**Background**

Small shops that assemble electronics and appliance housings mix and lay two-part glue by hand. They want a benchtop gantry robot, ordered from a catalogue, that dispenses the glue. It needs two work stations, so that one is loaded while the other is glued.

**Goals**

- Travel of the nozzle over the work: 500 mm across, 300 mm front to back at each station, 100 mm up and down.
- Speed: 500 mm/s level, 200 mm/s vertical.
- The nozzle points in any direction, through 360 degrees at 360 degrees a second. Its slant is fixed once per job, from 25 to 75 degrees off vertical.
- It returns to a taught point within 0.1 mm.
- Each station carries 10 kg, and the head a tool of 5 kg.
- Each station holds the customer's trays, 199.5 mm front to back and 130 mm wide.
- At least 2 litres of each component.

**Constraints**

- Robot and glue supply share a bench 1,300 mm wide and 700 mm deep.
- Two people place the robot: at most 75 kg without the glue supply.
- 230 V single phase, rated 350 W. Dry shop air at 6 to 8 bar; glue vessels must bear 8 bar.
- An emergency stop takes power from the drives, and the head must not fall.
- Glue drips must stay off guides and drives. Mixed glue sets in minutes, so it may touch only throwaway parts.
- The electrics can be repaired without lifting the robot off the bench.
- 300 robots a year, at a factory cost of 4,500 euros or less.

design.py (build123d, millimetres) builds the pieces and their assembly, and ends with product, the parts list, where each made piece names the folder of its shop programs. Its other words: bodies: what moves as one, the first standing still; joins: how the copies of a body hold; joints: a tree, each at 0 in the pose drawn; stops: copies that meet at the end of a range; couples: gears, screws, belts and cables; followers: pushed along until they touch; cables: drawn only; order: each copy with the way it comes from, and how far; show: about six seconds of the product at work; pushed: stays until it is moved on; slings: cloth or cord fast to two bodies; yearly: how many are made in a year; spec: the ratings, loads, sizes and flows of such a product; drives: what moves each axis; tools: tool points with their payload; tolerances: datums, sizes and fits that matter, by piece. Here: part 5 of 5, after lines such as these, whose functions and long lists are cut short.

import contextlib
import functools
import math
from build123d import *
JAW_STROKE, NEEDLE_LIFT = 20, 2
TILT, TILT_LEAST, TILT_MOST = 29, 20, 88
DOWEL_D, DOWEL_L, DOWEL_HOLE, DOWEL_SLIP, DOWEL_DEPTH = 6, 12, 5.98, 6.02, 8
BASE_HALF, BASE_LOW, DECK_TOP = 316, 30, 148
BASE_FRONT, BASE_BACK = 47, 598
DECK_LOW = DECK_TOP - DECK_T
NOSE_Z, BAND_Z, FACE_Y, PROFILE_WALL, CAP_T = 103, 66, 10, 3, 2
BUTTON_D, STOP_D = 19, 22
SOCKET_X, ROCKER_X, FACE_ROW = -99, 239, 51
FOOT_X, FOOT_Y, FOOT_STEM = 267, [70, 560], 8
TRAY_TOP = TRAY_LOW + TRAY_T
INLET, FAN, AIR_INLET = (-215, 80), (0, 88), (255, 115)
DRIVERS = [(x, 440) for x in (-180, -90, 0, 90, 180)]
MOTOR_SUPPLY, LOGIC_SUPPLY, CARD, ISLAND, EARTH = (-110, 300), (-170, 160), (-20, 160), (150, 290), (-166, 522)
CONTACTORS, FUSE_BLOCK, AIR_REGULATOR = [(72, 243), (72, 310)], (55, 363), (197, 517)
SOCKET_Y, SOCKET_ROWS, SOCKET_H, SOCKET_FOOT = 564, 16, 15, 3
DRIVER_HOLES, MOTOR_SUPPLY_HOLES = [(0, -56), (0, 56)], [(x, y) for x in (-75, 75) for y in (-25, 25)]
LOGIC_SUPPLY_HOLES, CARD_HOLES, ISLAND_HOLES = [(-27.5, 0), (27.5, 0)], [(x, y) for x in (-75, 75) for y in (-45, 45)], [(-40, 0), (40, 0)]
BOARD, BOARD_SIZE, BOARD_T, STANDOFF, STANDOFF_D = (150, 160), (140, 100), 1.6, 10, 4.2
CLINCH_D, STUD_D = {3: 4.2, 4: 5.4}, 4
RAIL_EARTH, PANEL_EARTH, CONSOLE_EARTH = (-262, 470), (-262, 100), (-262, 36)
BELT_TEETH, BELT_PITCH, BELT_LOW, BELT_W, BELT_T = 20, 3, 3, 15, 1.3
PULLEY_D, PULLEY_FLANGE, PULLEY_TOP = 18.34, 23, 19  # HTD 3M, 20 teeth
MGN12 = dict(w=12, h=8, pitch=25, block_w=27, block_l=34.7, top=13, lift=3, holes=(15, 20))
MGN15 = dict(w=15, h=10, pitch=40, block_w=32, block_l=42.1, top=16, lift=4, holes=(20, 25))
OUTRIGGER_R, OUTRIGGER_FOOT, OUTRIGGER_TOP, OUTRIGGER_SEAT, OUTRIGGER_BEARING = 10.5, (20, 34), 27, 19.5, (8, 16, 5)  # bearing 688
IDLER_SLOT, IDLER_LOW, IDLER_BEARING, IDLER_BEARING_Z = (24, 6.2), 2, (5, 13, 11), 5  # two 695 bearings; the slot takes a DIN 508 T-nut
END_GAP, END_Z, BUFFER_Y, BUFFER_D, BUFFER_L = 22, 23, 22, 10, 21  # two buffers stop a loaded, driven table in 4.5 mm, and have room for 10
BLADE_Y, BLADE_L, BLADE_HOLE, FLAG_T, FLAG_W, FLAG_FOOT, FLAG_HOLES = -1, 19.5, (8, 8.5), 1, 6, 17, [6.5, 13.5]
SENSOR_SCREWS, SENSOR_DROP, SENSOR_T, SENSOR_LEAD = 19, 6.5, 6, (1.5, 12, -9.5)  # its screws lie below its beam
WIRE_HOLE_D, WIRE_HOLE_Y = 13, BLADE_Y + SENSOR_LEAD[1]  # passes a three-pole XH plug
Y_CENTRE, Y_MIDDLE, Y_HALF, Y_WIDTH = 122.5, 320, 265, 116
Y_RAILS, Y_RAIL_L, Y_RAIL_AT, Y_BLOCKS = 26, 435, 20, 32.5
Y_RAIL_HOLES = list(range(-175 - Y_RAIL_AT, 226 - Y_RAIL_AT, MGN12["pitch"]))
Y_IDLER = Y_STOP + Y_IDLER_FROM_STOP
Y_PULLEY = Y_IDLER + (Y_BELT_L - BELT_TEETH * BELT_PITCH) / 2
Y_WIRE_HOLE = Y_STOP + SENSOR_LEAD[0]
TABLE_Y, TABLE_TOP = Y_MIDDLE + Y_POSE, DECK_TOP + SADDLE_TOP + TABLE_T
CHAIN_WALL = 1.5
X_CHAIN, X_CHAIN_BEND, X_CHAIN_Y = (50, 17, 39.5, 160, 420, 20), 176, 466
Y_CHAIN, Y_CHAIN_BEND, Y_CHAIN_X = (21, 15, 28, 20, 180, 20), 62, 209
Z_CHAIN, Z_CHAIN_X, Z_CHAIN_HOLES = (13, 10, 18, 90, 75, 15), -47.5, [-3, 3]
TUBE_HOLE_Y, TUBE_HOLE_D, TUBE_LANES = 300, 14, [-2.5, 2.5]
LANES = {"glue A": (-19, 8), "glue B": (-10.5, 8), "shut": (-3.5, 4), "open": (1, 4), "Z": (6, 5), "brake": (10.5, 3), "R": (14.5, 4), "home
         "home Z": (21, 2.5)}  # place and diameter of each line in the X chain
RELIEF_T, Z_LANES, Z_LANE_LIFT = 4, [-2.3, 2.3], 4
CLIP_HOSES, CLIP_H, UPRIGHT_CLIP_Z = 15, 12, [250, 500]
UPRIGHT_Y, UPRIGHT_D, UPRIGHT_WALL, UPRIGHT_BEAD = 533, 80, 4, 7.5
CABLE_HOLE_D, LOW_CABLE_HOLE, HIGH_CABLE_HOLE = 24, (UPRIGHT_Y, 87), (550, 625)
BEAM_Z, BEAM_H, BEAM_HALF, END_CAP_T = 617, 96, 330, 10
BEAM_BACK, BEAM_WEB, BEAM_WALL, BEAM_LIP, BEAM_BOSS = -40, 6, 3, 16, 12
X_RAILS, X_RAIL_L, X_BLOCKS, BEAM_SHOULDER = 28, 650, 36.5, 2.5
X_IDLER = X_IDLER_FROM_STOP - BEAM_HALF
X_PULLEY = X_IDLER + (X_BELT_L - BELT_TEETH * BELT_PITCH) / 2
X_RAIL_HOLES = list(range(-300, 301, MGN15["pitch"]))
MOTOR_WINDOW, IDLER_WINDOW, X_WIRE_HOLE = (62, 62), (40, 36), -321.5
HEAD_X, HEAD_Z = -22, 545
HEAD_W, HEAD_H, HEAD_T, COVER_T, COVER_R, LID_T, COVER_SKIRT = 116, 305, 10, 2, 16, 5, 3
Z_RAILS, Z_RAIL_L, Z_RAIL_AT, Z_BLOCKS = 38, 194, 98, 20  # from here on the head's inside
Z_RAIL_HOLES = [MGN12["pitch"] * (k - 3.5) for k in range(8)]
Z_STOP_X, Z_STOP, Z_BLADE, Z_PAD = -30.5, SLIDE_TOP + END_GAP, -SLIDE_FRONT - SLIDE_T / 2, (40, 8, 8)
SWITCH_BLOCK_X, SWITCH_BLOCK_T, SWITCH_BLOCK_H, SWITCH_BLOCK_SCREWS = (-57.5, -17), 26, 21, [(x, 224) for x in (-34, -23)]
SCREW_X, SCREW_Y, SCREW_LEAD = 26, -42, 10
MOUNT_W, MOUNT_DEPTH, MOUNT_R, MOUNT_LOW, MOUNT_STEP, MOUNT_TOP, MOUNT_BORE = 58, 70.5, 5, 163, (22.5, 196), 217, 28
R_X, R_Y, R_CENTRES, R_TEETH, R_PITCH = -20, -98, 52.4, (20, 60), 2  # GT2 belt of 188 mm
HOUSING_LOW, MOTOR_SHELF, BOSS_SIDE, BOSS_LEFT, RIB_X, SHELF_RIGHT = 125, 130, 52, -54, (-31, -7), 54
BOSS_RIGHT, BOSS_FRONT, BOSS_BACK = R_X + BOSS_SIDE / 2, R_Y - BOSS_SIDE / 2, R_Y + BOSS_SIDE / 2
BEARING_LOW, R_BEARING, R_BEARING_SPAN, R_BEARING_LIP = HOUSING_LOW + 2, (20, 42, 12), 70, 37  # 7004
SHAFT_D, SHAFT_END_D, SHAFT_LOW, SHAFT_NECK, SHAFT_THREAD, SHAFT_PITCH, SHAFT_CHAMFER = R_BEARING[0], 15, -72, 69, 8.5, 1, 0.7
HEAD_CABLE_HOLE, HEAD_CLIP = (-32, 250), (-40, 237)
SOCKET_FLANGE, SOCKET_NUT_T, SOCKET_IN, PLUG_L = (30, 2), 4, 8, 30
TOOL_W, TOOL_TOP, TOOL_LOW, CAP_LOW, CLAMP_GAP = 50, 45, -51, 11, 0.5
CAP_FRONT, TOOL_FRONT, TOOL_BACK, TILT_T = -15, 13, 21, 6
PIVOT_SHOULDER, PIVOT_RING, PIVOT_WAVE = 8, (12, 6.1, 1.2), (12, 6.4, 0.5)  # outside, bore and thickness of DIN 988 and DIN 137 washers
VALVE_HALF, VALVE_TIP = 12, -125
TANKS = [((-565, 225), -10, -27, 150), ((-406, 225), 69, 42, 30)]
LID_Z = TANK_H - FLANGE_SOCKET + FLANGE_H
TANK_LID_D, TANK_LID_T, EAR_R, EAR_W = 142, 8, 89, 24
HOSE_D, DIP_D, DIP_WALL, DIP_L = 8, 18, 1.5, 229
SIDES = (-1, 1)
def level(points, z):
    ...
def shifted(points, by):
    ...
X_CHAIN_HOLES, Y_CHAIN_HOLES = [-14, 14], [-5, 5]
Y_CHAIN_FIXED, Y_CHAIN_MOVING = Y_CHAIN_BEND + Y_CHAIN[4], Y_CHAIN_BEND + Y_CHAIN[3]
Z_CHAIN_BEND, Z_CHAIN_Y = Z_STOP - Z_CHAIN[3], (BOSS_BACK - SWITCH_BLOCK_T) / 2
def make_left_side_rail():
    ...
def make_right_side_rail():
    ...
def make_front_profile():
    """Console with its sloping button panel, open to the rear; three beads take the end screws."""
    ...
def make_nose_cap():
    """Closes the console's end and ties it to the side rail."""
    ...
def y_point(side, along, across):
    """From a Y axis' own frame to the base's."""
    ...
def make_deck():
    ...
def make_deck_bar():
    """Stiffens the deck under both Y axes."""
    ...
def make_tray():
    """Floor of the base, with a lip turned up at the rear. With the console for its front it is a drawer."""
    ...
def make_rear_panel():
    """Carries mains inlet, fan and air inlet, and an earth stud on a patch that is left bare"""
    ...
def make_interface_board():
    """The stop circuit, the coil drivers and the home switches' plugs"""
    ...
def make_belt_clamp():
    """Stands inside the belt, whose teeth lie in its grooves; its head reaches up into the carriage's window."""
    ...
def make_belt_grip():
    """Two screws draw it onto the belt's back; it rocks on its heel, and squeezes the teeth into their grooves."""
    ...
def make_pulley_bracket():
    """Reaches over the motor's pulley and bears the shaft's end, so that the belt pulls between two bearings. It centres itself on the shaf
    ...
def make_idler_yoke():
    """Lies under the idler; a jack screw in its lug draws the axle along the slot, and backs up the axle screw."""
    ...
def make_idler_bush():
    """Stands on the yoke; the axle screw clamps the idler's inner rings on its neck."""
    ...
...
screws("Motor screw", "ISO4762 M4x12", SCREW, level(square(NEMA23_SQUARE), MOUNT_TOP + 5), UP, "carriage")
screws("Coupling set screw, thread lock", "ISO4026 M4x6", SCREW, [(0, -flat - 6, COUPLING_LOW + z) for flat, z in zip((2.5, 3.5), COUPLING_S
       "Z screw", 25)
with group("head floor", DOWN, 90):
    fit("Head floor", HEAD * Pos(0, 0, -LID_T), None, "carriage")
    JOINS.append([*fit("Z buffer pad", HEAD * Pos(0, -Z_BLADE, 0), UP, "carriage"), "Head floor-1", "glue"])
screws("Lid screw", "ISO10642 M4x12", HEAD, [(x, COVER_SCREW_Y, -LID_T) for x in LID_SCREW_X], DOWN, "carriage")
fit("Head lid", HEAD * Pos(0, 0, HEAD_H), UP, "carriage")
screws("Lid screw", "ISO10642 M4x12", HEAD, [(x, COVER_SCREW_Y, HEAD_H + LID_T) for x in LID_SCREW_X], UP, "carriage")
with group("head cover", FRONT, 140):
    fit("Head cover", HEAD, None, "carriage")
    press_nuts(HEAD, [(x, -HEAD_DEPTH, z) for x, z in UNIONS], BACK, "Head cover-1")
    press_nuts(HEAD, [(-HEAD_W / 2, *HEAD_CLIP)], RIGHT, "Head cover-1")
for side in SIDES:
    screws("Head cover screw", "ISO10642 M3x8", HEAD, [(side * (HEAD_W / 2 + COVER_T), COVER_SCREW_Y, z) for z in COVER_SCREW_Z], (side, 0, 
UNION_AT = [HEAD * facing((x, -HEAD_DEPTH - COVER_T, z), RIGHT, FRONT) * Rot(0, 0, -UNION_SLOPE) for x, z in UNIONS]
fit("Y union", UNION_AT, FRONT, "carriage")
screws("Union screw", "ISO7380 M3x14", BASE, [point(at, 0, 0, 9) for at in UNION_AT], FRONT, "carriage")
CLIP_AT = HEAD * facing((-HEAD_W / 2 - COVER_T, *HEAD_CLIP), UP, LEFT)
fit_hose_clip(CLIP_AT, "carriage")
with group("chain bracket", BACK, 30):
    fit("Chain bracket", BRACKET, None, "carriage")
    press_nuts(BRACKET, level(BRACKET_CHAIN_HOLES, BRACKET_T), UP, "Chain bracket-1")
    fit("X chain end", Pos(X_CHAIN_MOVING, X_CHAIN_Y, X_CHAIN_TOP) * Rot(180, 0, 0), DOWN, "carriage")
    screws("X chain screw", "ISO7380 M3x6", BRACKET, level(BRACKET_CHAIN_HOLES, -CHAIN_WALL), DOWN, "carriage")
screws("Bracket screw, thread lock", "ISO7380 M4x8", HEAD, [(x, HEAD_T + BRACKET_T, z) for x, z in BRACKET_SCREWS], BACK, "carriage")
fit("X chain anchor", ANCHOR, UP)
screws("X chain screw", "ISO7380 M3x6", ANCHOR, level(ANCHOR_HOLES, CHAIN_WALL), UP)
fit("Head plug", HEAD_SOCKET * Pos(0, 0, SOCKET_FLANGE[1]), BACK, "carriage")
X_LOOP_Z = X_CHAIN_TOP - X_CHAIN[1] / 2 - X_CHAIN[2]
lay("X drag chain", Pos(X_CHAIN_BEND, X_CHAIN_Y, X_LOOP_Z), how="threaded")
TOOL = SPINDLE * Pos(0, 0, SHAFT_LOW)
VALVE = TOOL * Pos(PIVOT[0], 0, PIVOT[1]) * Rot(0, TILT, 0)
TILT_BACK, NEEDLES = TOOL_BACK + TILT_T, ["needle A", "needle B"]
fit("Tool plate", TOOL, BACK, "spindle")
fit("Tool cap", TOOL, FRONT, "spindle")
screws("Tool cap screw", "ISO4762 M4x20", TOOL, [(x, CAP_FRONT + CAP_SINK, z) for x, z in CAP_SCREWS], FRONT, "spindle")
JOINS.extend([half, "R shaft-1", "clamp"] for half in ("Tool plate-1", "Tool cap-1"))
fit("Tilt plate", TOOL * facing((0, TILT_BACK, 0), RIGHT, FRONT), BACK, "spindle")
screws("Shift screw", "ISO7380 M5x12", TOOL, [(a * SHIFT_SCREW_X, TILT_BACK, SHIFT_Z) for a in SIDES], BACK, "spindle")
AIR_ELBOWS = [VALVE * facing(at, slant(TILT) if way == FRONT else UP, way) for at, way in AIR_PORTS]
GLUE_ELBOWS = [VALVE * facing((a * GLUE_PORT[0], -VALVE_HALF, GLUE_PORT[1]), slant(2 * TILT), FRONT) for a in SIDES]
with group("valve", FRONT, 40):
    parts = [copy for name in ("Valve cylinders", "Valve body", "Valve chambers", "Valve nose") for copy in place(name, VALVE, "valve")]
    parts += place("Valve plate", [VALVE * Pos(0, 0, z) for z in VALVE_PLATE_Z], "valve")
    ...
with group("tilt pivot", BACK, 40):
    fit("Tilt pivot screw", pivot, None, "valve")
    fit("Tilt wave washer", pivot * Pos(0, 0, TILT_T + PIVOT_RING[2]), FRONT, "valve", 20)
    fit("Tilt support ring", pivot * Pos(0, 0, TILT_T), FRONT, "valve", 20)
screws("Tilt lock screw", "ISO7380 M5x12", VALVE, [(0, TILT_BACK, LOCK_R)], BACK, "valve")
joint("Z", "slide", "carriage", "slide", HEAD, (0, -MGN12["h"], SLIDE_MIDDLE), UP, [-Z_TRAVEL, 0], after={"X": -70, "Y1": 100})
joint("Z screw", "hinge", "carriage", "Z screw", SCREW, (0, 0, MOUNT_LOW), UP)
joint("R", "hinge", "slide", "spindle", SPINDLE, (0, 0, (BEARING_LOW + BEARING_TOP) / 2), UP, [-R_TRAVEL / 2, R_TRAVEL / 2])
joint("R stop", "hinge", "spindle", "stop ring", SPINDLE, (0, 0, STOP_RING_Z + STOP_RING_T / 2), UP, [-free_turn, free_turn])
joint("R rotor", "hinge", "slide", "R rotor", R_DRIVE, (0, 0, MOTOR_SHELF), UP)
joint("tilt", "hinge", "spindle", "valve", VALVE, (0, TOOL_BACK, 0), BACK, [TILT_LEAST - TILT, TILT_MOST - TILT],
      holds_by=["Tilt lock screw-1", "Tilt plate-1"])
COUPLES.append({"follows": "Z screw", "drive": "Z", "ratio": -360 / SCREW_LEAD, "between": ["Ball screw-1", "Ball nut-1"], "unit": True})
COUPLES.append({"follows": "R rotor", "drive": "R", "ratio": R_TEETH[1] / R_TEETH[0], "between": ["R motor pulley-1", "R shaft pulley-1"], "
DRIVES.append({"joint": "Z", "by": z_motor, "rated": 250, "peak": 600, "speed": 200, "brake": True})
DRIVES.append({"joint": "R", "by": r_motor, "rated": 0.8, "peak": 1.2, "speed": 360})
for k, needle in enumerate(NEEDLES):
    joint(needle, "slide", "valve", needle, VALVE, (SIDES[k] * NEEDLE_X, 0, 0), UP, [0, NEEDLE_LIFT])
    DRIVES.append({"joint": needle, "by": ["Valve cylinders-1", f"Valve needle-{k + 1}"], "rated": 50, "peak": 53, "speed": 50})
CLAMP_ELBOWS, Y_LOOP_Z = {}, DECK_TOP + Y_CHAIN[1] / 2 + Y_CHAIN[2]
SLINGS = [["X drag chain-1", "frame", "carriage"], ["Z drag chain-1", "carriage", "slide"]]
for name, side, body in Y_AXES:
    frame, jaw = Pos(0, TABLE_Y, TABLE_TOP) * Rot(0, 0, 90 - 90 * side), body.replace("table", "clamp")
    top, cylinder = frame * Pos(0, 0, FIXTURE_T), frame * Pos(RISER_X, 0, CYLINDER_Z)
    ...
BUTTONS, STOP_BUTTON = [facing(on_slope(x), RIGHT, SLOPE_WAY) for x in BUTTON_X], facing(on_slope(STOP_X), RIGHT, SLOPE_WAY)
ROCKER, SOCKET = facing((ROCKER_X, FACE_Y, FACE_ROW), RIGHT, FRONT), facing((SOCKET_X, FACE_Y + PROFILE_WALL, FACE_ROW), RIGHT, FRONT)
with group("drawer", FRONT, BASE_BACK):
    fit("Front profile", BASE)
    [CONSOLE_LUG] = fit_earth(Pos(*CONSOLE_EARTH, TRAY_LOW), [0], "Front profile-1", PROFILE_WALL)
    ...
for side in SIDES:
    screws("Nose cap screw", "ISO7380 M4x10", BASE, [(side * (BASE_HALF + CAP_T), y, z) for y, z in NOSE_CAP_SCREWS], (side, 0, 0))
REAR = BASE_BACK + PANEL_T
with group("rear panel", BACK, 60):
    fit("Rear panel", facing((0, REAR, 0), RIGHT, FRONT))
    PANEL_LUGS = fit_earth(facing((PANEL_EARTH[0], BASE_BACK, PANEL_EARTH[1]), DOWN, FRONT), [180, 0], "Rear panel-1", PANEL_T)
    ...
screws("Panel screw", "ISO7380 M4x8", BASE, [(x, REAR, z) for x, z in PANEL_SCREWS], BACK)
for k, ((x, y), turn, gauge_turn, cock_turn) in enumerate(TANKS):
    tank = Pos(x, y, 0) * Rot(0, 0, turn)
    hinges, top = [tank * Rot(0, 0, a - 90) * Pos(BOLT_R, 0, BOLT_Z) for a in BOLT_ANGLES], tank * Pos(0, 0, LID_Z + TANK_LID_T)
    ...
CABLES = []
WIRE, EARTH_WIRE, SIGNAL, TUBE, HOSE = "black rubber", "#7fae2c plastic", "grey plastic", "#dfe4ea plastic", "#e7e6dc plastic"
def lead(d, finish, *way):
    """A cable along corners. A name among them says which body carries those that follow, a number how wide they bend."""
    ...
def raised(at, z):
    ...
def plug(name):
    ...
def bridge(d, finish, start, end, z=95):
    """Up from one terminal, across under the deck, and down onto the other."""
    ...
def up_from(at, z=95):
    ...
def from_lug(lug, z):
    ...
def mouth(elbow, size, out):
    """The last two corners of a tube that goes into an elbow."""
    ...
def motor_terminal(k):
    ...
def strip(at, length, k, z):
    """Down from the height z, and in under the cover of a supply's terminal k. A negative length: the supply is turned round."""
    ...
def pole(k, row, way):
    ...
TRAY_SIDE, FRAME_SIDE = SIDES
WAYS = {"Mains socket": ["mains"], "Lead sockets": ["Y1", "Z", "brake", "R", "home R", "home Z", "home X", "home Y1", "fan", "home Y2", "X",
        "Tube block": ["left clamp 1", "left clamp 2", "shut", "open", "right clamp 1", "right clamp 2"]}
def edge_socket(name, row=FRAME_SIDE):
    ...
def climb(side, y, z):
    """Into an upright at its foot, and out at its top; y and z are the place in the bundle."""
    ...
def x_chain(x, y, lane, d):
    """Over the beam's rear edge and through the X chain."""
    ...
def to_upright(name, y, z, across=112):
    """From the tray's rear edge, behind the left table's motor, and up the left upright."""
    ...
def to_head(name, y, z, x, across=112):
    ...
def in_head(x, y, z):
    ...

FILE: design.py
def z_chain(x, d):
    """From the head's socket through the Z chain, and up from its moving end."""
    x, inset = Z_CHAIN_X + x, CHAIN_WALL + Z_LANE_LIFT
    near, far, top = -SWITCH_BLOCK_T - inset, BOSS_BACK + inset, HEAD_CABLE_HOLE[1]
    low = Z_CHAIN_BEND - (near - far) / 2 + 1
    return [in_head(x, near, top), (near - far) / 2, in_head(x, near, low), "slide", in_head(x, far, low), 3.4 * d, in_head(x, far, top)]


# ---- Mains and supplies; the drawer's leads stay below 100, and most of the frame's above it
inlet_y, rocker_y, mains = REAR - 42, FACE_Y + 28, edge_socket("mains")
lead(6, WIRE, (INLET[0], inlet_y, INLET[1]), (INLET[0], 535, INLET[1]), (mains[0], 535, INLET[1]), raised(mains, INLET[1]), mains)
lead(6, WIRE, (mains[0] - 10, 556, 45), (-252, 556, 50), (-252, 100, FACE_ROW + 5), (ROCKER_X - 6, 100, FACE_ROW + 5), (ROCKER_X - 6, rocker_y, FACE_ROW + 5))
lead(6, WIRE, (ROCKER_X + 6, rocker_y, FACE_ROW - 5), (ROCKER_X + 6, 82, FACE_ROW), (-200, 82, 70), *strip(LOGIC_SUPPLY, 99, -3, 95))
lead(6, WIRE, (ROCKER_X + 6, rocker_y, FACE_ROW + 5), (ROCKER_X + 6, 75, FACE_ROW + 12), (70, 75, 95), *up_from(pole(0, -1, 0))[::-1])
bridge(5, WIRE, pole(0, 1, 0), pole(1, -1, 0))
lead(6, WIRE, *up_from(pole(1, 1, 0)), *strip(MOTOR_SUPPLY, -215, -3, 95))
bridge(4, SIGNAL, plug("contactors"), pole(0, -1, 3), 90)
bridge(4, SIGNAL, pole(0, 1, 3), pole(1, -1, 3), 90)
lead(3, EARTH_WIRE, *from_lug(TRAY_LUGS[0], 84), (-241, 380, 84), *strip(LOGIC_SUPPLY, 99, -2, 84))
lead(3, EARTH_WIRE, *from_lug(TRAY_LUGS[1], 0)[:2], (-234, EARTH[1], 44), (-234, CONSOLE_EARTH[1], 50), *from_lug(CONSOLE_LUG, 0)[1::-1])
lead(3, EARTH_WIRE, from_lug(TRAY_LUGS[2], 0)[0], point(TRAY_LUGS[2], SOCKET_Y - SOCKET_ROWS / 2 - 6 - EARTH[1], 0, 2.2))
lead(3, EARTH_WIRE, *from_lug(TRAY_LUGS[3], 84), *strip(MOTOR_SUPPLY, -215, -2, 84))
over_stud = PANEL_EARTH[1] + EARTH_LUG_L + 12
lead(3, EARTH_WIRE, *from_lug(PANEL_LUGS[0], 0)[:2], (INLET[0] - 8, 546, over_stud), (INLET[0] - 8, 546, INLET[1] + 8), (INLET[0] - 8, inlet_y, INLET[1] + 8))
lead(3, EARTH_WIRE, *from_lug(RAIL_LUG, 70), (PANEL_EARTH[0], 570, PANEL_EARTH[1] - EARTH_LUG_L - 12), *from_lug(PANEL_LUGS[1], 0)[1::-1])
fuse_ways = level(shifted(FUSE_WAYS, FUSE_BLOCK), TRAY_TOP + FUSE_TOP - 2)
lead(5, RED, *up_from(fuse_ways[0], 88), *strip(MOTOR_SUPPLY, -215, 2, 88))
lead(4, RED, *up_from(plug("24 V"), 88), *strip(LOGIC_SUPPLY, 99, 2, 88))
bridge(2, SIGNAL, (CARD[0] + 60, CARD[1], TRAY_TOP + 32), plug("card"), 78)
for k, (x, y) in enumerate(DRIVERS):
    bridge(4, RED, fuse_ways[k + 1], (x + 30, y + 15, TRAY_TOP + 38), 88)
    bridge(4, SIGNAL, (CARD[0] + 26 * (k - 2), CARD[1] + 42, TRAY_TOP + 32), (x + 30, y - 31, TRAY_TOP + 38))
bridge(3, SIGNAL, (DRIVERS[0][0] + 30, DRIVERS[0][1] - 19, TRAY_TOP + 38), plug("Z ready"), 96)
for k, name in enumerate(("left clamp", "glue", "right clamp")):
    bridge(3, WIRE, plug(name), (ISLAND[0] + VALVE_PITCH * (k - 1), ISLAND[1] - 45, TRAY_TOP + 44), 92)
for k, name in enumerate(("Z", "Y1", "Y2", "R", "X")):
    start, end = motor_terminal(k), edge_socket(name, TRAY_SIDE)
    lead(5, WIRE, *up_from(start), *([(math.copysign(75, start[0]), 480, 95)] if abs(start[0]) > 125 else []), *up_from(end)[::-1])
for name in ("brake", "fan", "home X", "home Y1", "home Y2", "home Z", "home R"):
    bridge(*((2.5, SIGNAL) if "home" in name else (3, WIRE)), plug(name), edge_socket(name, TRAY_SIDE), 96)
lead(3, WIRE, (26, BASE_BACK - 15, 114), (26, SOCKET_Y + 6, 114), edge_socket("fan"))

# ---- Console
for k, at in enumerate(BUTTONS):
    socket = (CARD[0] + 26 * (k - 1), CARD[1] - 42, TRAY_TOP + 32)
    lead(3, SIGNAL, point(at, 4, 0, -38), point(at, 4, 0, -55), raised(socket, 88), socket)
lead(3, WIRE, point(BUTTONS[1], 0, 4, -38), point(BUTTONS[1], 0, 4, -55), *up_from(plug("reset"), 86)[::-1])
lead(4, WIRE, point(STOP_BUTTON, 5, 0, -44), point(STOP_BUTTON, 5, 0, -58), raised(plug("stop"), 86), plug("stop"))
socket = (CARD[0] - 52, CARD[1] - 42, TRAY_TOP + 32)
lead(5, SIGNAL, point(SOCKET, 0, 0, -10), point(SOCKET, 0, 0, -45), (socket[0], 80, 92), raised(socket, 92), socket)

# ---- Motors and home switches
for name, side, body in Y_AXES:
    x, y = y_point(side, Y_PULLEY - NEMA23_SOCKET[0] - 3, 0)
    z, socket = DECK_LOW - BELT_MOTOR_L + NEMA23_SOCKET[1], edge_socket(name)
    lead(5, WIRE, (x, y, z), (x, y + 22, z), raised(socket, z), socket)
    bridge(2.5, SIGNAL, (*y_point(side, Y_WIRE_HOLE, WIRE_HOLE_Y), DECK_TOP + END_Z + SENSOR_LEAD[2]), edge_socket("home " + name), 105)
socket = point(X_AXIS, X_PULLEY + NEMA23_SOCKET[0] + 3, 0, NEMA23_SOCKET[1] - BEAM_WEB - BELT_MOTOR_L)
lead(5, WIRE, *up_from(edge_socket("X"), 116), (150, SOCKET_Y, 116), (215, UPRIGHT_Y, 116), *climb(1, 0, 0), (285, *HIGH_CABLE_HOLE),
     (socket[0] - 26, HIGH_CABLE_HOLE[0] + 10, BEAM_Z), (socket[0] - 26, *socket[1:]), socket)
lead(2.5, SIGNAL, *to_upright("home X", 0, -8), (-297, HIGH_CABLE_HOLE[0], BEAM_Z), point(X_AXIS, -297, WIRE_HOLE_Y, -26),
     point(X_AXIS, X_WIRE_HOLE, WIRE_HOLE_Y, -26), point(X_AXIS, X_WIRE_HOLE, WIRE_HOLE_Y, 5),
     point(X_AXIS, SENSOR_LEAD[0] - BEAM_HALF, WIRE_HOLE_Y, END_Z + SENSOR_LEAD[2]))
z_socket = point(SCREW, NEMA23_SOCKET[0] + 3, 0, MOUNT_TOP + Z_MOTOR_L - NEMA23_SOCKET[1])
r_lead, brake_z = point(R_HOME, SENSOR_LEAD[0], *SENSOR_LEAD[1:]), MOUNT_TOP + Z_MOTOR_L + BRAKE_L / 2
HEAD_LEADS = {  # place in the upright, x where it turns into the X chain, place in the head plug, and its way on from the head's socket
    "Z": ((-6, -3), -270, (5, 3), [(HEAD_X + HEAD_CABLE_HOLE[0] + 5, *z_socket[1:]), z_socket]),
    "brake": ((-6, 4), -265.5, (-1, 7), [in_head(-33, -20, 257), in_head(-33, -20, brake_z), in_head(-33, SCREW_Y, brake_z), in_head(SCREW_X - 27, SCREW_Y, brake_z)]),
    "R": ((6, -3), -261.7, (-7, 1), [*z_chain(Z_LANES[0], 4), in_head(R_X, R_Y, 250), in_head(R_MOTOR_X, R_Y, 250), point(R_DRIVE, 0, 0, MOTOR_SHELF + 43)]),
    "home R": ((6, 4), -258.5, (-4, -4), [*z_chain(Z_LANES[1], 2.5), (r_lead[0], r_lead[1] + 16, HEAD_Z + 250), (r_lead[0], r_lead[1] + 16, r_lead[2]), r_lead]),
    "home Z": ((0, 8), -256.5, (4, -6), [in_head(-28, -22, 244), in_head(-8, -22, 244), in_head(-8, -10.5, Z_STOP - SENSOR_LEAD[0]),
                                         point(Z_HOME, SENSOR_LEAD[0], BLADE_Y + 13, Z_BLADE - SENSOR_DROP)])}
for name, (bundle, turn, (x, z), way_on) in HEAD_LEADS.items():
    (lane, d), finish = LANES[name], SIGNAL if "home" in name else WIRE
    plug_end, socket_end = (in_head(HEAD_CABLE_HOLE[0] + x, y, HEAD_CABLE_HOLE[1] + z) for y in (HEAD_T + SOCKET_FLANGE[1] + PLUG_L, -SOCKET_IN))
    lead(d, finish, *to_head(name, *bundle, turn), (plug_end[0], X_CHAIN_Y + lane, X_LOOP_Z + X_CHAIN[2]), (plug_end[0], X_CHAIN_Y + lane, plug_end[2]), plug_end)
    lead(d, finish, "carriage", socket_end, *way_on)

# ---- Air
(x, y), (reach, height) = AIR_REGULATOR, REGULATOR_PORT
port_z = TRAY_TOP + height
lead(8, BLUE, (AIR_INLET[0], REAR - 15, AIR_INLET[1]), (AIR_INLET[0], y, AIR_INLET[1]), (AIR_INLET[0], y, port_z), (x + reach - 3, y, port_z))
lead(8, BLUE, (x - reach + 3, y, port_z), (135, y, port_z), (135, 378, port_z), (ISLAND[0], 345, TRAY_TOP + 9), (ISLAND[0], ISLAND[1] + 36, TRAY_TOP + 9))
for k, name in enumerate(WAYS["Tube block"]):
    port, end = (ISLAND[0] + VALVE_PITCH * (k // 2 - 1), ISLAND[1] + 16 * (k % 2) - 8, TRAY_TOP + 45), edge_socket(name, TRAY_SIDE)
    lead(4, TUBE, *up_from(port, 97), (end[0], 440, 97), *up_from(end, 97)[::-1])
CLAMP_LOOPS = {-1: [[(-205, 80, 295), (-212, 150, 292)], [(-242, 85, 262), (-264, 130, 278)]],
               1: [[(236, 83, 295), (224, 150, 297)], [(246, 86, 268), (292, 130, 282)]]}
for name, side, body in Y_AXES:
    for k, elbow in enumerate(CLAMP_ELBOWS[side]):
        start, x = edge_socket(f"{body.replace('table', 'clamp')} {k + 1}"), side * (Y_CHAIN_X + TUBE_LANES[k])
        low, high, far = Y_LOOP_Z - Y_CHAIN[2], Y_LOOP_Z + Y_CHAIN[2], Y_CHAIN_BEND - Y_CHAIN[2] + 0.8
        under = up_from(start, 105) if side > 0 else [*up_from(start, 132 + 4.5 * k), (-170, start[1], 132 + 4.5 * k), (x, 520, 130), (x, 470, 105)]
        over = [(x, 92, high + 26), 25, *CLAMP_LOOPS[side][k]]
        lead(4, TUBE, *under, (x, TUBE_HOLE_Y, 105), (x, TUBE_HOLE_Y, low + 11), (x, Y_CHAIN_FIXED + 20, low), body, Y_CHAIN[2], (x, far, low), (x, far, high), 12,
             (x, 92, high), *over, *mouth(elbow, AIR_ELBOW, 24))
# The hoses and tubes to the valve hang in a loop that bows forward, long enough for Z at its lowest and R at either stop
TIE = facing((80, 160, 681), (1, 0, 1), (1, -1.1, -1))
lay("Cable tie", TIE, "carriage", "tied")


def through_tie(x, y):
    return point(TIE, x, y, -30), point(TIE, x, y, 30)


for k, (name, union) in enumerate(zip(("shut", "open"), UNION_AT)):
    lane, high = X_CHAIN_Y + LANES[name][0], X_LOOP_Z + X_CHAIN[2]
    lead(4, TUBE, *to_head(name, 0, 5 * k - 3, 4.5 * k - 279.5, 126), 18, (-25, lane, high), (-99, lane, 783 - 10 * k),
         (-99, 300, point(union, -45, 0, 5)[2] - 4), point(union, -45, 0, 5), point(union, -14, 0, 5))
    for n, y in enumerate((-4.6, 4.6)):
        wide = 14 * (1 - k) + 6 * n
        lead(4, TUBE, "carriage", 150, point(union, 15, y, 5), point(union, 60, y, 7), *through_tie(*TIE_TUBES[2 * k + n]), (130 + wide, 85 + 5 * k, 615),
             (144 + wide, 100 + 5 * k, 545), "valve", (108 + wide / 2, 245, 492 + 9 * n + 9 * (1 - k)),
             *mouth(AIR_ELBOWS[k + 2 * n if not n else 3 - k], AIR_ELBOW, 20))

# ---- Glue
HOSE_ARCS = [[(0, 0, 327), (82, 70, 327), (108, 100, 200), (125, 110, 4)], [(2, 0, 385), (-58, 85, 275), (-40, 100, 150), (-20, 110, 4)]]
for k, ((x, y), *_) in enumerate(TANKS):
    lid, rear, lane = LID_Z + TANK_LID_T, UPRIGHT_Y + UPRIGHT_D / 2 + CLIP_H / 2, LANES["glue " + "AB"[k]][0]
    arc = [(x + a, y + b, z) for a, b, z in HOSE_ARCS[k]]
    riser, turn, held = -UPRIGHT_X + SIDES[k] * CLIP_HOSES / 2, 8.5 * k - 294, point(CLIP_AT, -SIDES[k] * CLIP_HOSES / 2, 0, CLIP_H / 2)
    lead(HOSE_D, HOSE, (x, y, lid + 6), 55, *arc, 28, (riser - 70, rear - 40, 4), (riser, rear + 10, 4), (riser, rear, 80), (riser, rear, 600 - 10 * k),
         (turn, rear, 600 - 10 * k), *x_chain(turn, rear, lane, 8),
         (-25, X_CHAIN_Y + lane, X_LOOP_Z + X_CHAIN[2]), (held[0], X_CHAIN_Y + lane, held[2]), (held[0], held[1] - 20, held[2]),
         (-100, 256 - 8 * k, 796 - 9 * k), 200, (-33, 254 - 8 * k, 757 - 3 * k), *through_tie(*TIE_HOSES[k]), (134, 90 - 8 * k, 595), (122 + 12 * k, 150, 505),
         "valve", *mouth(GLUE_ELBOWS[k], GLUE_ELBOW, 70))

def copies(name, piece=None):
    """All copies of a piece; without a shape it is a screw."""
    piece = piece or make_screw(PIECES[name]["bought"])
    return [at * piece for at in PLACES[name]]


if __name__ == "__main__":
    assembly = Compound(children=[
        *copies("Deck", make_deck()),  # Deck
        *copies("Deck bar", make_deck_bar()),  # Deck bar
        *copies("Left side rail", make_left_side_rail()),  # Left side rail
        *copies("Dowel", make_pin(DOWEL_D, DOWEL_L, 0.6)),  # Dowel
        *copies("Earth lock washer", make_spacer(8, 4.3, EARTH_WASHER_T)),  # Earth lock washer
        *copies("Earth lug", make_earth_lug()),  # Earth lug
        *copies("Earth screw"),  # Earth screw
        *copies("Right side rail", make_right_side_rail()),  # Right side rail
        *copies("Deck screw"),  # Deck screw
        *copies("Base grommet", make_grommet(*GROMMETS["Base grommet"])),  # Base grommet
        *copies("Wire grommet", make_grommet(*GROMMETS["Wire grommet"])),  # Wire grommet
        *copies("Tube grommet", make_grommet(*GROMMETS["Tube grommet"])),  # Tube grommet
        *copies("Y bed", make_y_bed()),  # Y bed
        *copies("Y rail", make_rail(MGN12, Y_RAIL_L, Y_RAIL_HOLES)),  # Y rail
        *copies("Y rail screw"),  # Y rail screw
        *copies("Y block", make_guide_block(MGN12)),  # Y block
        *copies("Bed screw"),  # Bed screw
        *copies("Belt motor", make_nema23(BELT_MOTOR_L)),  # Belt motor
        *copies("Belt motor shaft", make_rotor(8, 33, 30, BELT_MOTOR_L - 20, 9)),  # Belt motor shaft
        *copies("Belt pulley", make_pulley(BELT_TEETH, PULLEY_D, 2, 8, 18, 6, PULLEY_FLANGE, 15.4, 4)),  # Belt pulley
        *copies("Pulley set screw, thread lock"),  # Pulley set screw, thread lock
        *copies("Motor screw"),  # Motor screw
        *copies("Idler nut", make_t_nut()),  # Idler nut
        *copies("Idler yoke", make_idler_yoke()),  # Idler yoke
        *copies("Idler bush", make_idler_bush()),  # Idler bush
        *copies("Idler", make_idler()),  # Idler
        *copies("Idler bearing inner", make_spacer(7.6, IDLER_BEARING[0], IDLER_BEARING[2])),  # Idler bearing inner
        *copies("Idler bearing outer", make_outer_ring(*IDLER_BEARING[1:], 7.6, 11)),  # Idler bearing outer
        *copies("Idler axle screw"),  # Idler axle screw
        *copies("Y belt", make_belt(Y_PULLEY - Y_IDLER, PULLEY_D, PULLEY_D, BELT_T, BELT_W)),  # Y belt
        *copies("Pulley bracket", make_pulley_bracket()),  # Pulley bracket
        *copies("Pulley bearing inner", make_spacer(10.6, OUTRIGGER_BEARING[0], OUTRIGGER_BEARING[2])),  # Pulley bearing inner
        *copies("Pulley bearing outer", make_outer_ring(*OUTRIGGER_BEARING[1:], 10.6, 13.5)),  # Pulley bearing outer
        *copies("Pulley bracket screw"),  # Pulley bracket screw
        *copies("Y jack screw"),  # Y jack screw
        *copies("Y saddle", make_y_saddle()),  # Y saddle
        *copies("Belt clamp", make_belt_clamp()),  # Belt clamp
        *copies("Belt grip", make_belt_grip()),  # Belt grip
        *copies("Belt grip screw, thread lock"),  # Belt grip screw, thread lock
        *copies("Belt clamp screw, thread lock"),  # Belt clamp screw, thread lock
        *copies("Home flag", make_home_flag()),  # Home flag
        *copies("Flag screw, thread lock"),  # Flag screw, thread lock
        *copies("Buffer", make_buffer()),  # Buffer
        *copies("Block screw, thread lock"),  # Block screw, thread lock
        *copies("Stop block", make_stop_block()),  # Stop block
        *copies("Home switch", make_home_switch()),  # Home switch
        *copies("Home switch screw"),  # Home switch screw
        *copies("Stop screw"),  # Stop screw
        *copies("Y end plate", make_y_end_plate()),  # Y end plate
        *copies("End plate screw"),  # End plate screw
        *copies("Y cover", make_y_cover()),  # Y cover
        *copies("Y cover screw"),  # Y cover screw
        *copies("Y chain end", make_chain_end(Y_CHAIN, Y_CHAIN_HOLES)),  # Y chain end
        *copies("Chain end screw"),  # Chain end screw
        *copies("Table", make_table()),  # Table
        *copies("Table screw"),  # Table screw
        *copies("Table dowel", make_pin(DOWEL_D, 16, 0.6)),  # Table dowel
        *copies("Front profile", make_front_profile()),  # Front profile
        *copies("Earth stud", make_pin(STUD_D, 12, 0.4)),  # Earth stud
        *copies("Earth nut", make_nut(4, 7, 3.2)),  # Earth nut
        *copies("Push button", make_push_button()),  # Push button
        *copies("Button nut", make_nut(BUTTON_D, 22, 3)),  # Button nut
        *copies("Stop button", make_stop_button()),  # Stop button
        *copies("Stop button cap", make_stop_cap()),  # Stop button cap
        *copies("Stop button nut", make_ring_nut(STOP_D, 28, 5)),  # Stop button nut
        *copies("Mains switch", make_rocker_case()),  # Mains switch
        *copies("Mains switch rocker", make_rocker()),  # Mains switch rocker
        *copies("Pendant socket", make_socket_shell()),  # Pendant socket
        *copies("Pendant socket insert", make_socket_insert()),  # Pendant socket insert
        *copies("Socket screw"),  # Socket screw
        *copies("Nose cap", make_nose_cap()),  # Nose cap
        *copies("Nose cap screw"),  # Nose cap screw
        *copies("Foot", make_foot()),  # Foot
        *copies("Foot nut", make_nut(FOOT_STEM, 13, 6.8)),  # Foot nut
        *copies("Tray", make_tray()),  # Tray
        *copies("Standoff", make_spacer(STANDOFF_D, 3, STANDOFF)),  # Standoff
        *copies("Clinch nut", make_clinch_nut(4, 7.9)),  # Clinch nut
        *copies("Stepper driver", make_driver()),  # Stepper driver
        *copies("Motor supply", make_supply(215, 115, MOTOR_SUPPLY_HOLES, 4)),  # Motor supply
        *copies("Logic supply", make_supply(99, 97, LOGIC_SUPPLY_HOLES, 3)),  # Logic supply
        *copies("Motion card", make_motion_card()),  # Motion card
        *copies("Valve island", make_valve_island()),  # Valve island
        *copies("Contactor", make_contactor()),  # Contactor
        *copies("Fuse block", make_fuse_block()),  # Fuse block
        *copies("Air regulator", make_air_regulator()),  # Air regulator
        *copies("Mains socket", make_socket_block("Mains socket")),  # Mains socket
        *copies("Lead sockets", make_socket_block("Lead sockets")),  # Lead sockets
        *copies("Tube block", make_socket_block("Tube block", 4)),  # Tube block
        *copies("Electrics screw"),  # Electrics screw
        *copies("Motor supply screw, thread lock"),  # Motor supply screw, thread lock
        *copies("Logic supply screw, thread lock"),  # Logic supply screw, thread lock
        *copies("Interface board", make_interface_board()),  # Interface board
        *copies("Board screw"),  # Board screw
        *copies("Tray screw"),  # Tray screw
        *copies("Rear panel", make_rear_panel()),  # Rear panel
        *copies("Mains inlet", make_mains_inlet()),  # Mains inlet
        *copies("Inlet screw"),  # Inlet screw
        *copies("Inlet nut", make_nut(3, 5.5, 2.4, 1.6)),  # Inlet nut
        *copies("Fan", make_fan()),  # Fan
        *copies("Panel screw"),  # Panel screw
        *copies("Air inlet", make_air_inlet()),  # Air inlet
        *copies("Air inlet nut", make_nut(14, 21, 7)),  # Air inlet nut
        *copies("Left upright", make_left_upright()),  # Left upright
        *copies("Upright grommet", make_grommet(*GROMMETS["Upright grommet"])),  # Upright grommet
        *copies("Upright bolt"),  # Upright bolt
        *copies("Right upright", make_right_upright()),  # Right upright
        *copies("Beam", make_beam()),  # Beam
        *copies("X rail", make_rail(MGN15, X_RAIL_L, X_RAIL_HOLES)),  # X rail
        *copies("X rail screw"),  # X rail screw
        *copies("X block", make_guide_block(MGN15)),  # X block
        *copies("Beam end cap", make_beam_end_cap()),  # Beam end cap
        *copies("End cap screw"),  # End cap screw
        *copies("Beam bolt"),  # Beam bolt
        *copies("Upright cap", make_upright_cap()),  # Upright cap
        *copies("Upright cap screw"),  # Upright cap screw
        *copies("Hose clip", make_hose_clip()),  # Hose clip
        *copies("Hose clip screw"),  # Hose clip screw
        *copies("X belt", make_belt(X_PULLEY - X_IDLER, PULLEY_D, PULLEY_D, BELT_T, BELT_W)),  # X belt
        *copies("X jack screw"),  # X jack screw
        *copies("X carriage", make_x_carriage()),  # X carriage
        *copies("X cover", make_x_cover()),  # X cover
        *copies("X cover screw"),  # X cover screw
        *copies("Head plate", make_head_plate()),  # Head plate
        *copies("Head socket", make_head_socket()),  # Head socket
        *copies("Head socket nut", make_nut(CABLE_HOLE_D, 27, SOCKET_NUT_T)),  # Head socket nut
        *copies("Head plug", make_head_plug()),  # Head plug
        *copies("Head screw"),  # Head screw
        *copies("Z rail", make_rail(MGN12, Z_RAIL_L, Z_RAIL_HOLES)),  # Z rail
        *copies("Z rail screw"),  # Z rail screw
        *copies("Z motor mount", make_z_motor_mount()),  # Z motor mount
        *copies("Screw support", make_screw_support()),  # Screw support
        *copies("Support core", make_support_core()),  # Support core
        *copies("Support screw"),  # Support screw
        *copies("Mount screw"),  # Mount screw
        *copies("Z switch block", make_z_switch_block()),  # Z switch block
        *copies("Switch block screw"),  # Switch block screw
        *copies("Z chain end", make_chain_end(Z_CHAIN, Z_CHAIN_HOLES, [(y, Z_LANE_LIFT, 4) for y in Z_LANES])),  # Z chain end
        *copies("Z drag chain", make_chain(*Z_CHAIN)),  # Z drag chain
        *copies("Spindle housing", make_spindle_housing()),  # Spindle housing
        *copies("R bearing inner", make_spacer(26.5, SHAFT_D, R_BEARING[2])),  # R bearing inner
        *copies("R bearing outer", make_outer_ring(*R_BEARING[1:], 26.5, 36.5)),  # R bearing outer
        *copies("Bearing spacer", make_bearing_spacer()),  # Bearing spacer
        *copies("Inner spacer", make_inner_spacer()),  # Inner spacer
        *copies("Bearing cap", make_bearing_cap()),  # Bearing cap
        *copies("Bearing cap screw, thread lock"),  # Bearing cap screw, thread lock
        *copies("R motor", make_nema17()),  # R motor
        *copies("R motor shaft", make_rotor(5, 23, 22, 20)),  # R motor shaft
        *copies("R motor screw"),  # R motor screw
        *copies("R motor pulley", make_pulley(R_TEETH[0], R_PULLEY_D[0], 1.2, 5, 16, 7, 16, 7, 3)),  # R motor pulley

        *copies("R pulley set screw, thread lock"),  # R pulley set screw, thread lock
        *copies("R shaft", make_r_shaft()),  # R shaft
        *copies("R shaft pulley", make_pulley(R_TEETH[1], R_PULLEY_D[1], 1.2, SHAFT_D, 32, 7, 42, 7, 4)),  # R shaft pulley
        *copies("Shaft set screw, thread lock"),  # Shaft set screw, thread lock
        *copies("R circlip", make_circlip()),  # R circlip
        *copies("R locknut, thread lock", make_locknut()),  # R locknut, thread lock
        *copies("R belt", make_belt(R_CENTRES, R_PULLEY_D[1], R_PULLEY_D[0], 0.8, 6)),  # R belt
        *copies("R flag", make_r_flag()),  # R flag
        *copies("R flag screw, thread lock"),  # R flag screw, thread lock
        *copies("R stop screw, thread lock"),  # R stop screw, thread lock
        *copies("R stop ring", make_r_stop_ring()),  # R stop ring
        *copies("R switch plate", make_r_switch_plate()),  # R switch plate
        *copies("Switch plate screw"),  # Switch plate screw
        *copies("Z slide", make_z_slide()),  # Z slide
        *copies("Z block", make_guide_block(MGN12)),  # Z block
        *copies("Housing screw"),  # Housing screw
        *copies("Ball screw", make_ball_screw()),  # Ball screw
        *copies("Ball nut", make_ball_nut()),  # Ball nut
        *copies("Ball nut screw"),  # Ball nut screw
        *copies("Coupling", make_coupling()),  # Coupling
        *copies("Z motor", make_nema23(Z_MOTOR_L, BRAKE_L)),  # Z motor
        *copies("Z motor shaft", make_rotor(8, 21, 30, Z_MOTOR_L - 20)),  # Z motor shaft
        *copies("Coupling set screw, thread lock"),  # Coupling set screw, thread lock
        *copies("Head floor", make_head_floor()),  # Head floor
        *copies("Z buffer pad", make_rubber_pad()),  # Z buffer pad
        *copies("Lid screw"),  # Lid screw
        *copies("Head lid", make_head_lid()),  # Head lid
        *copies("Head cover", make_head_cover()),  # Head cover
        *copies("Small clinch nut", make_clinch_nut(3, 6.3)),  # Small clinch nut
        *copies("Head cover screw"),  # Head cover screw
        *copies("Y union", make_y_union()),  # Y union
        *copies("Union screw"),  # Union screw
        *copies("Chain bracket", make_chain_bracket()),  # Chain bracket
        *copies("X chain end", make_chain_end(X_CHAIN, X_CHAIN_HOLES, [(-y, X_CHAIN[1] / 2, d) for y, d in LANES.values()])),  # X chain end
        *copies("X chain screw"),  # X chain screw
        *copies("Bracket screw, thread lock"),  # Bracket screw, thread lock
        *copies("X chain anchor", make_chain_anchor()),  # X chain anchor
        *copies("X drag chain", make_chain(*X_CHAIN)),  # X drag chain
        *copies("Tool plate", make_tool_plate()),  # Tool plate
        *copies("Tool cap", make_tool_cap()),  # Tool cap
        *copies("Tool cap screw"),  # Tool cap screw
        *copies("Tilt plate", make_tilt_plate()),  # Tilt plate
        *copies("Shift screw"),  # Shift screw
        *copies("Valve cylinders", make_valve_cylinders()),  # Valve cylinders
        *copies("Valve body", make_valve_body()),  # Valve body
        *copies("Valve plate", make_valve_plate()),  # Valve plate
        *copies("Valve chambers", make_valve_chambers()),  # Valve chambers
        *copies("Valve nose", make_valve_nose()),  # Valve nose
        *copies("Valve stroke screw", make_stroke_screw()),  # Valve stroke screw
        *copies("Valve needle", make_needle()),  # Valve needle
        *copies("Valve bar", make_valve_bar()),  # Valve bar
        *copies("Valve screw"),  # Valve screw
        *copies("Air elbow", make_elbow(*AIR_ELBOW)),  # Air elbow
        *copies("Glue elbow", make_elbow(*GLUE_ELBOW, ribs=12)),  # Glue elbow
        *copies("Mixer", make_mixer()),  # Mixer
        *copies("Mixer nut", make_mixer_nut()),  # Mixer nut
        *copies("Tilt pivot screw", make_shoulder_screw()),  # Tilt pivot screw
        *copies("Tilt wave washer", make_spacer(*PIVOT_WAVE)),  # Tilt wave washer
        *copies("Tilt support ring", make_spacer(*PIVOT_RING)),  # Tilt support ring
        *copies("Tilt lock screw"),  # Tilt lock screw
        *copies("Fixture base", make_fixture_base()),  # Fixture base
        *copies("Riser", make_riser()),  # Riser
        *copies("Clamp cylinder", make_cylinder_body()),  # Clamp cylinder
        *copies("Clamp rods", make_cylinder_rods()),  # Clamp rods
        *copies("Cylinder screw"),  # Cylinder screw
        *copies("Clamp elbow", make_elbow(*AIR_ELBOW, throttle=True)),  # Clamp elbow
        *copies("Clamp plate", make_clamp_plate()),  # Clamp plate
        *copies("Clamp plate screw"),  # Clamp plate screw
        *copies("Near nest wall", make_near_nest_wall()),  # Near nest wall
        *copies("Far nest wall", make_far_nest_wall()),  # Far nest wall
        *copies("Stop wall", make_stop_wall()),  # Stop wall
        *copies("Wall screw"),  # Wall screw
        *copies("Fixture screw"),  # Fixture screw
        *copies("Y drag chain", make_chain(*Y_CHAIN)),  # Y drag chain
        *copies("Tank shell", make_tank_shell()),  # Tank shell
        *copies("Tank floor", make_tank_floor()),  # Tank floor
        *copies("Tank flange", make_tank_flange()),  # Tank flange
        *copies("Tank lug", make_tank_lug()),  # Tank lug
        *copies("Swing bolt", make_swing_bolt()),  # Swing bolt
        *copies("Clevis pin", make_clevis_pin()),  # Clevis pin
        *copies("Pin clip", make_e_clip(6, 12)),  # Pin clip
        *copies("Lid seal", make_o_ring()),  # Lid seal
        *copies("Tank lid", make_tank_lid()),  # Tank lid
        *copies("Dip tube", make_dip_tube()),  # Dip tube
        *copies("Push-in fitting", make_push_in()),  # Push-in fitting
        *copies("Push-in collar", make_push_in_collar()),  # Push-in collar
        *copies("Relief valve", make_relief_valve()),  # Relief valve
        *copies("Relief valve cap", make_relief_cap()),  # Relief valve cap
        *copies("Regulator", make_regulator()),  # Regulator
        *copies("Regulator ring", make_regulator_ring()),  # Regulator ring
        *copies("Regulator knob", make_regulator_knob()),  # Regulator knob
        *copies("Gauge", make_gauge()),  # Gauge
        *copies("Gauge dial", make_gauge_dial()),  # Gauge dial
        *copies("Gauge hand", make_gauge_hand()),  # Gauge hand
        *copies("Air cock", make_air_cock()),  # Air cock
        *copies("Air cock lever", make_cock_lever()),  # Air cock lever
        *copies("Eye nut", make_eye_nut()),  # Eye nut
        *copies("Cable tie", make_cable_tie()),  # Cable tie
    ])

product = {
    "name": "Benchtop gantry robot, twin-table dispenser for two-part glue",
    "yearly": 300,
    "pieces": PIECES,
    "bodies": BODIES,
    "joins": JOINS,
    "joints": JOINTS,
    "stops": [{"joint": "tilt", "at": end - TILT, "between": ["Tilt lock screw-1", "Tilt plate-1"]} for end in (TILT_LEAST, TILT_MOST)],
    "followers": [{"joint": "R stop", "between": ["R stop ring-1", *cap_screws[:2]], "pushed": True}],
    "couples": COUPLES,
    "drives": DRIVES,
    "tools": [{"on": "Tool plate-1", "at": point(TOOL, 0, TOOL_FRONT, TOOL_LOW), "payload_kg": 5},
              *({"on": f"Table-{k + 1}", "at": [side * Y_CENTRE, TABLE_Y, TABLE_TOP], "payload_kg": 10} for k, side in enumerate(SIDES))],
    "slings": SLINGS,
    "cables": CABLES,
    "order": STEPS[0],
    # Each of these pairs is clamped true, and its dowel holes are reamed through both pieces
    "tolerances": {"together": [["Deck", "Left side rail"], ["Deck", "Right side rail"], ["Deck", "Y bed"], ["Left side rail", "Left upright"],
                                ["Right side rail", "Right upright"], ["Beam end cap", "Beam"], ["Head plate", "Z motor mount"], ["Z slide", "Spindle housing"]]},
    "show": [
        {"move": {"left clamp": 15, "Y1": 170, "X": -70}, "seconds": 1},
        {"move": {"Z": -55, "R": 90}, "seconds": 0.6},
        {"move": {"needle A": 2, "needle B": 2}, "seconds": 0.2},
        {"move": {"Y1": 40}, "seconds": 0.9, "steady": True},
        {"move": {"R": -90, "X": -30}, "seconds": 0.7},
        {"move": {"needle A": 0, "needle B": 0, "Z": 0}, "seconds": 0.4},
        {"move": {"X": 130, "Y1": 0, "left clamp": 0, "right clamp": 15, "Y2": 170}, "seconds": 1},
        {"move": {"Z": -55, "needle A": 2, "needle B": 2}, "seconds": 0.5},
        {"move": {"Y2": 40, "R": 0}, "seconds": 0.9},
        {"move": {"needle A": 0, "needle B": 0, "Z": 0}, "seconds": 0.4},
    ],
    "spec": {
        "grams": 74000,
        "volts": 230,
        "watts": 350,
        "loads": [{"in": "Tank shell-1", "bar": 8}],
        "flows": [{"of": "glue", "bar": 5, "in": point(elbow, GLUE_ELBOW[3] - 3, 0, GLUE_ELBOW[2]), "out": point(VALVE, 0, 0, VALVE_TIP + 10),
                   "open": {needle: NEEDLE_LIFT}, "shut": {needle: 0}, "bore": 1}
                  for elbow, needle in zip(GLUE_ELBOWS, NEEDLES)],
    },
}
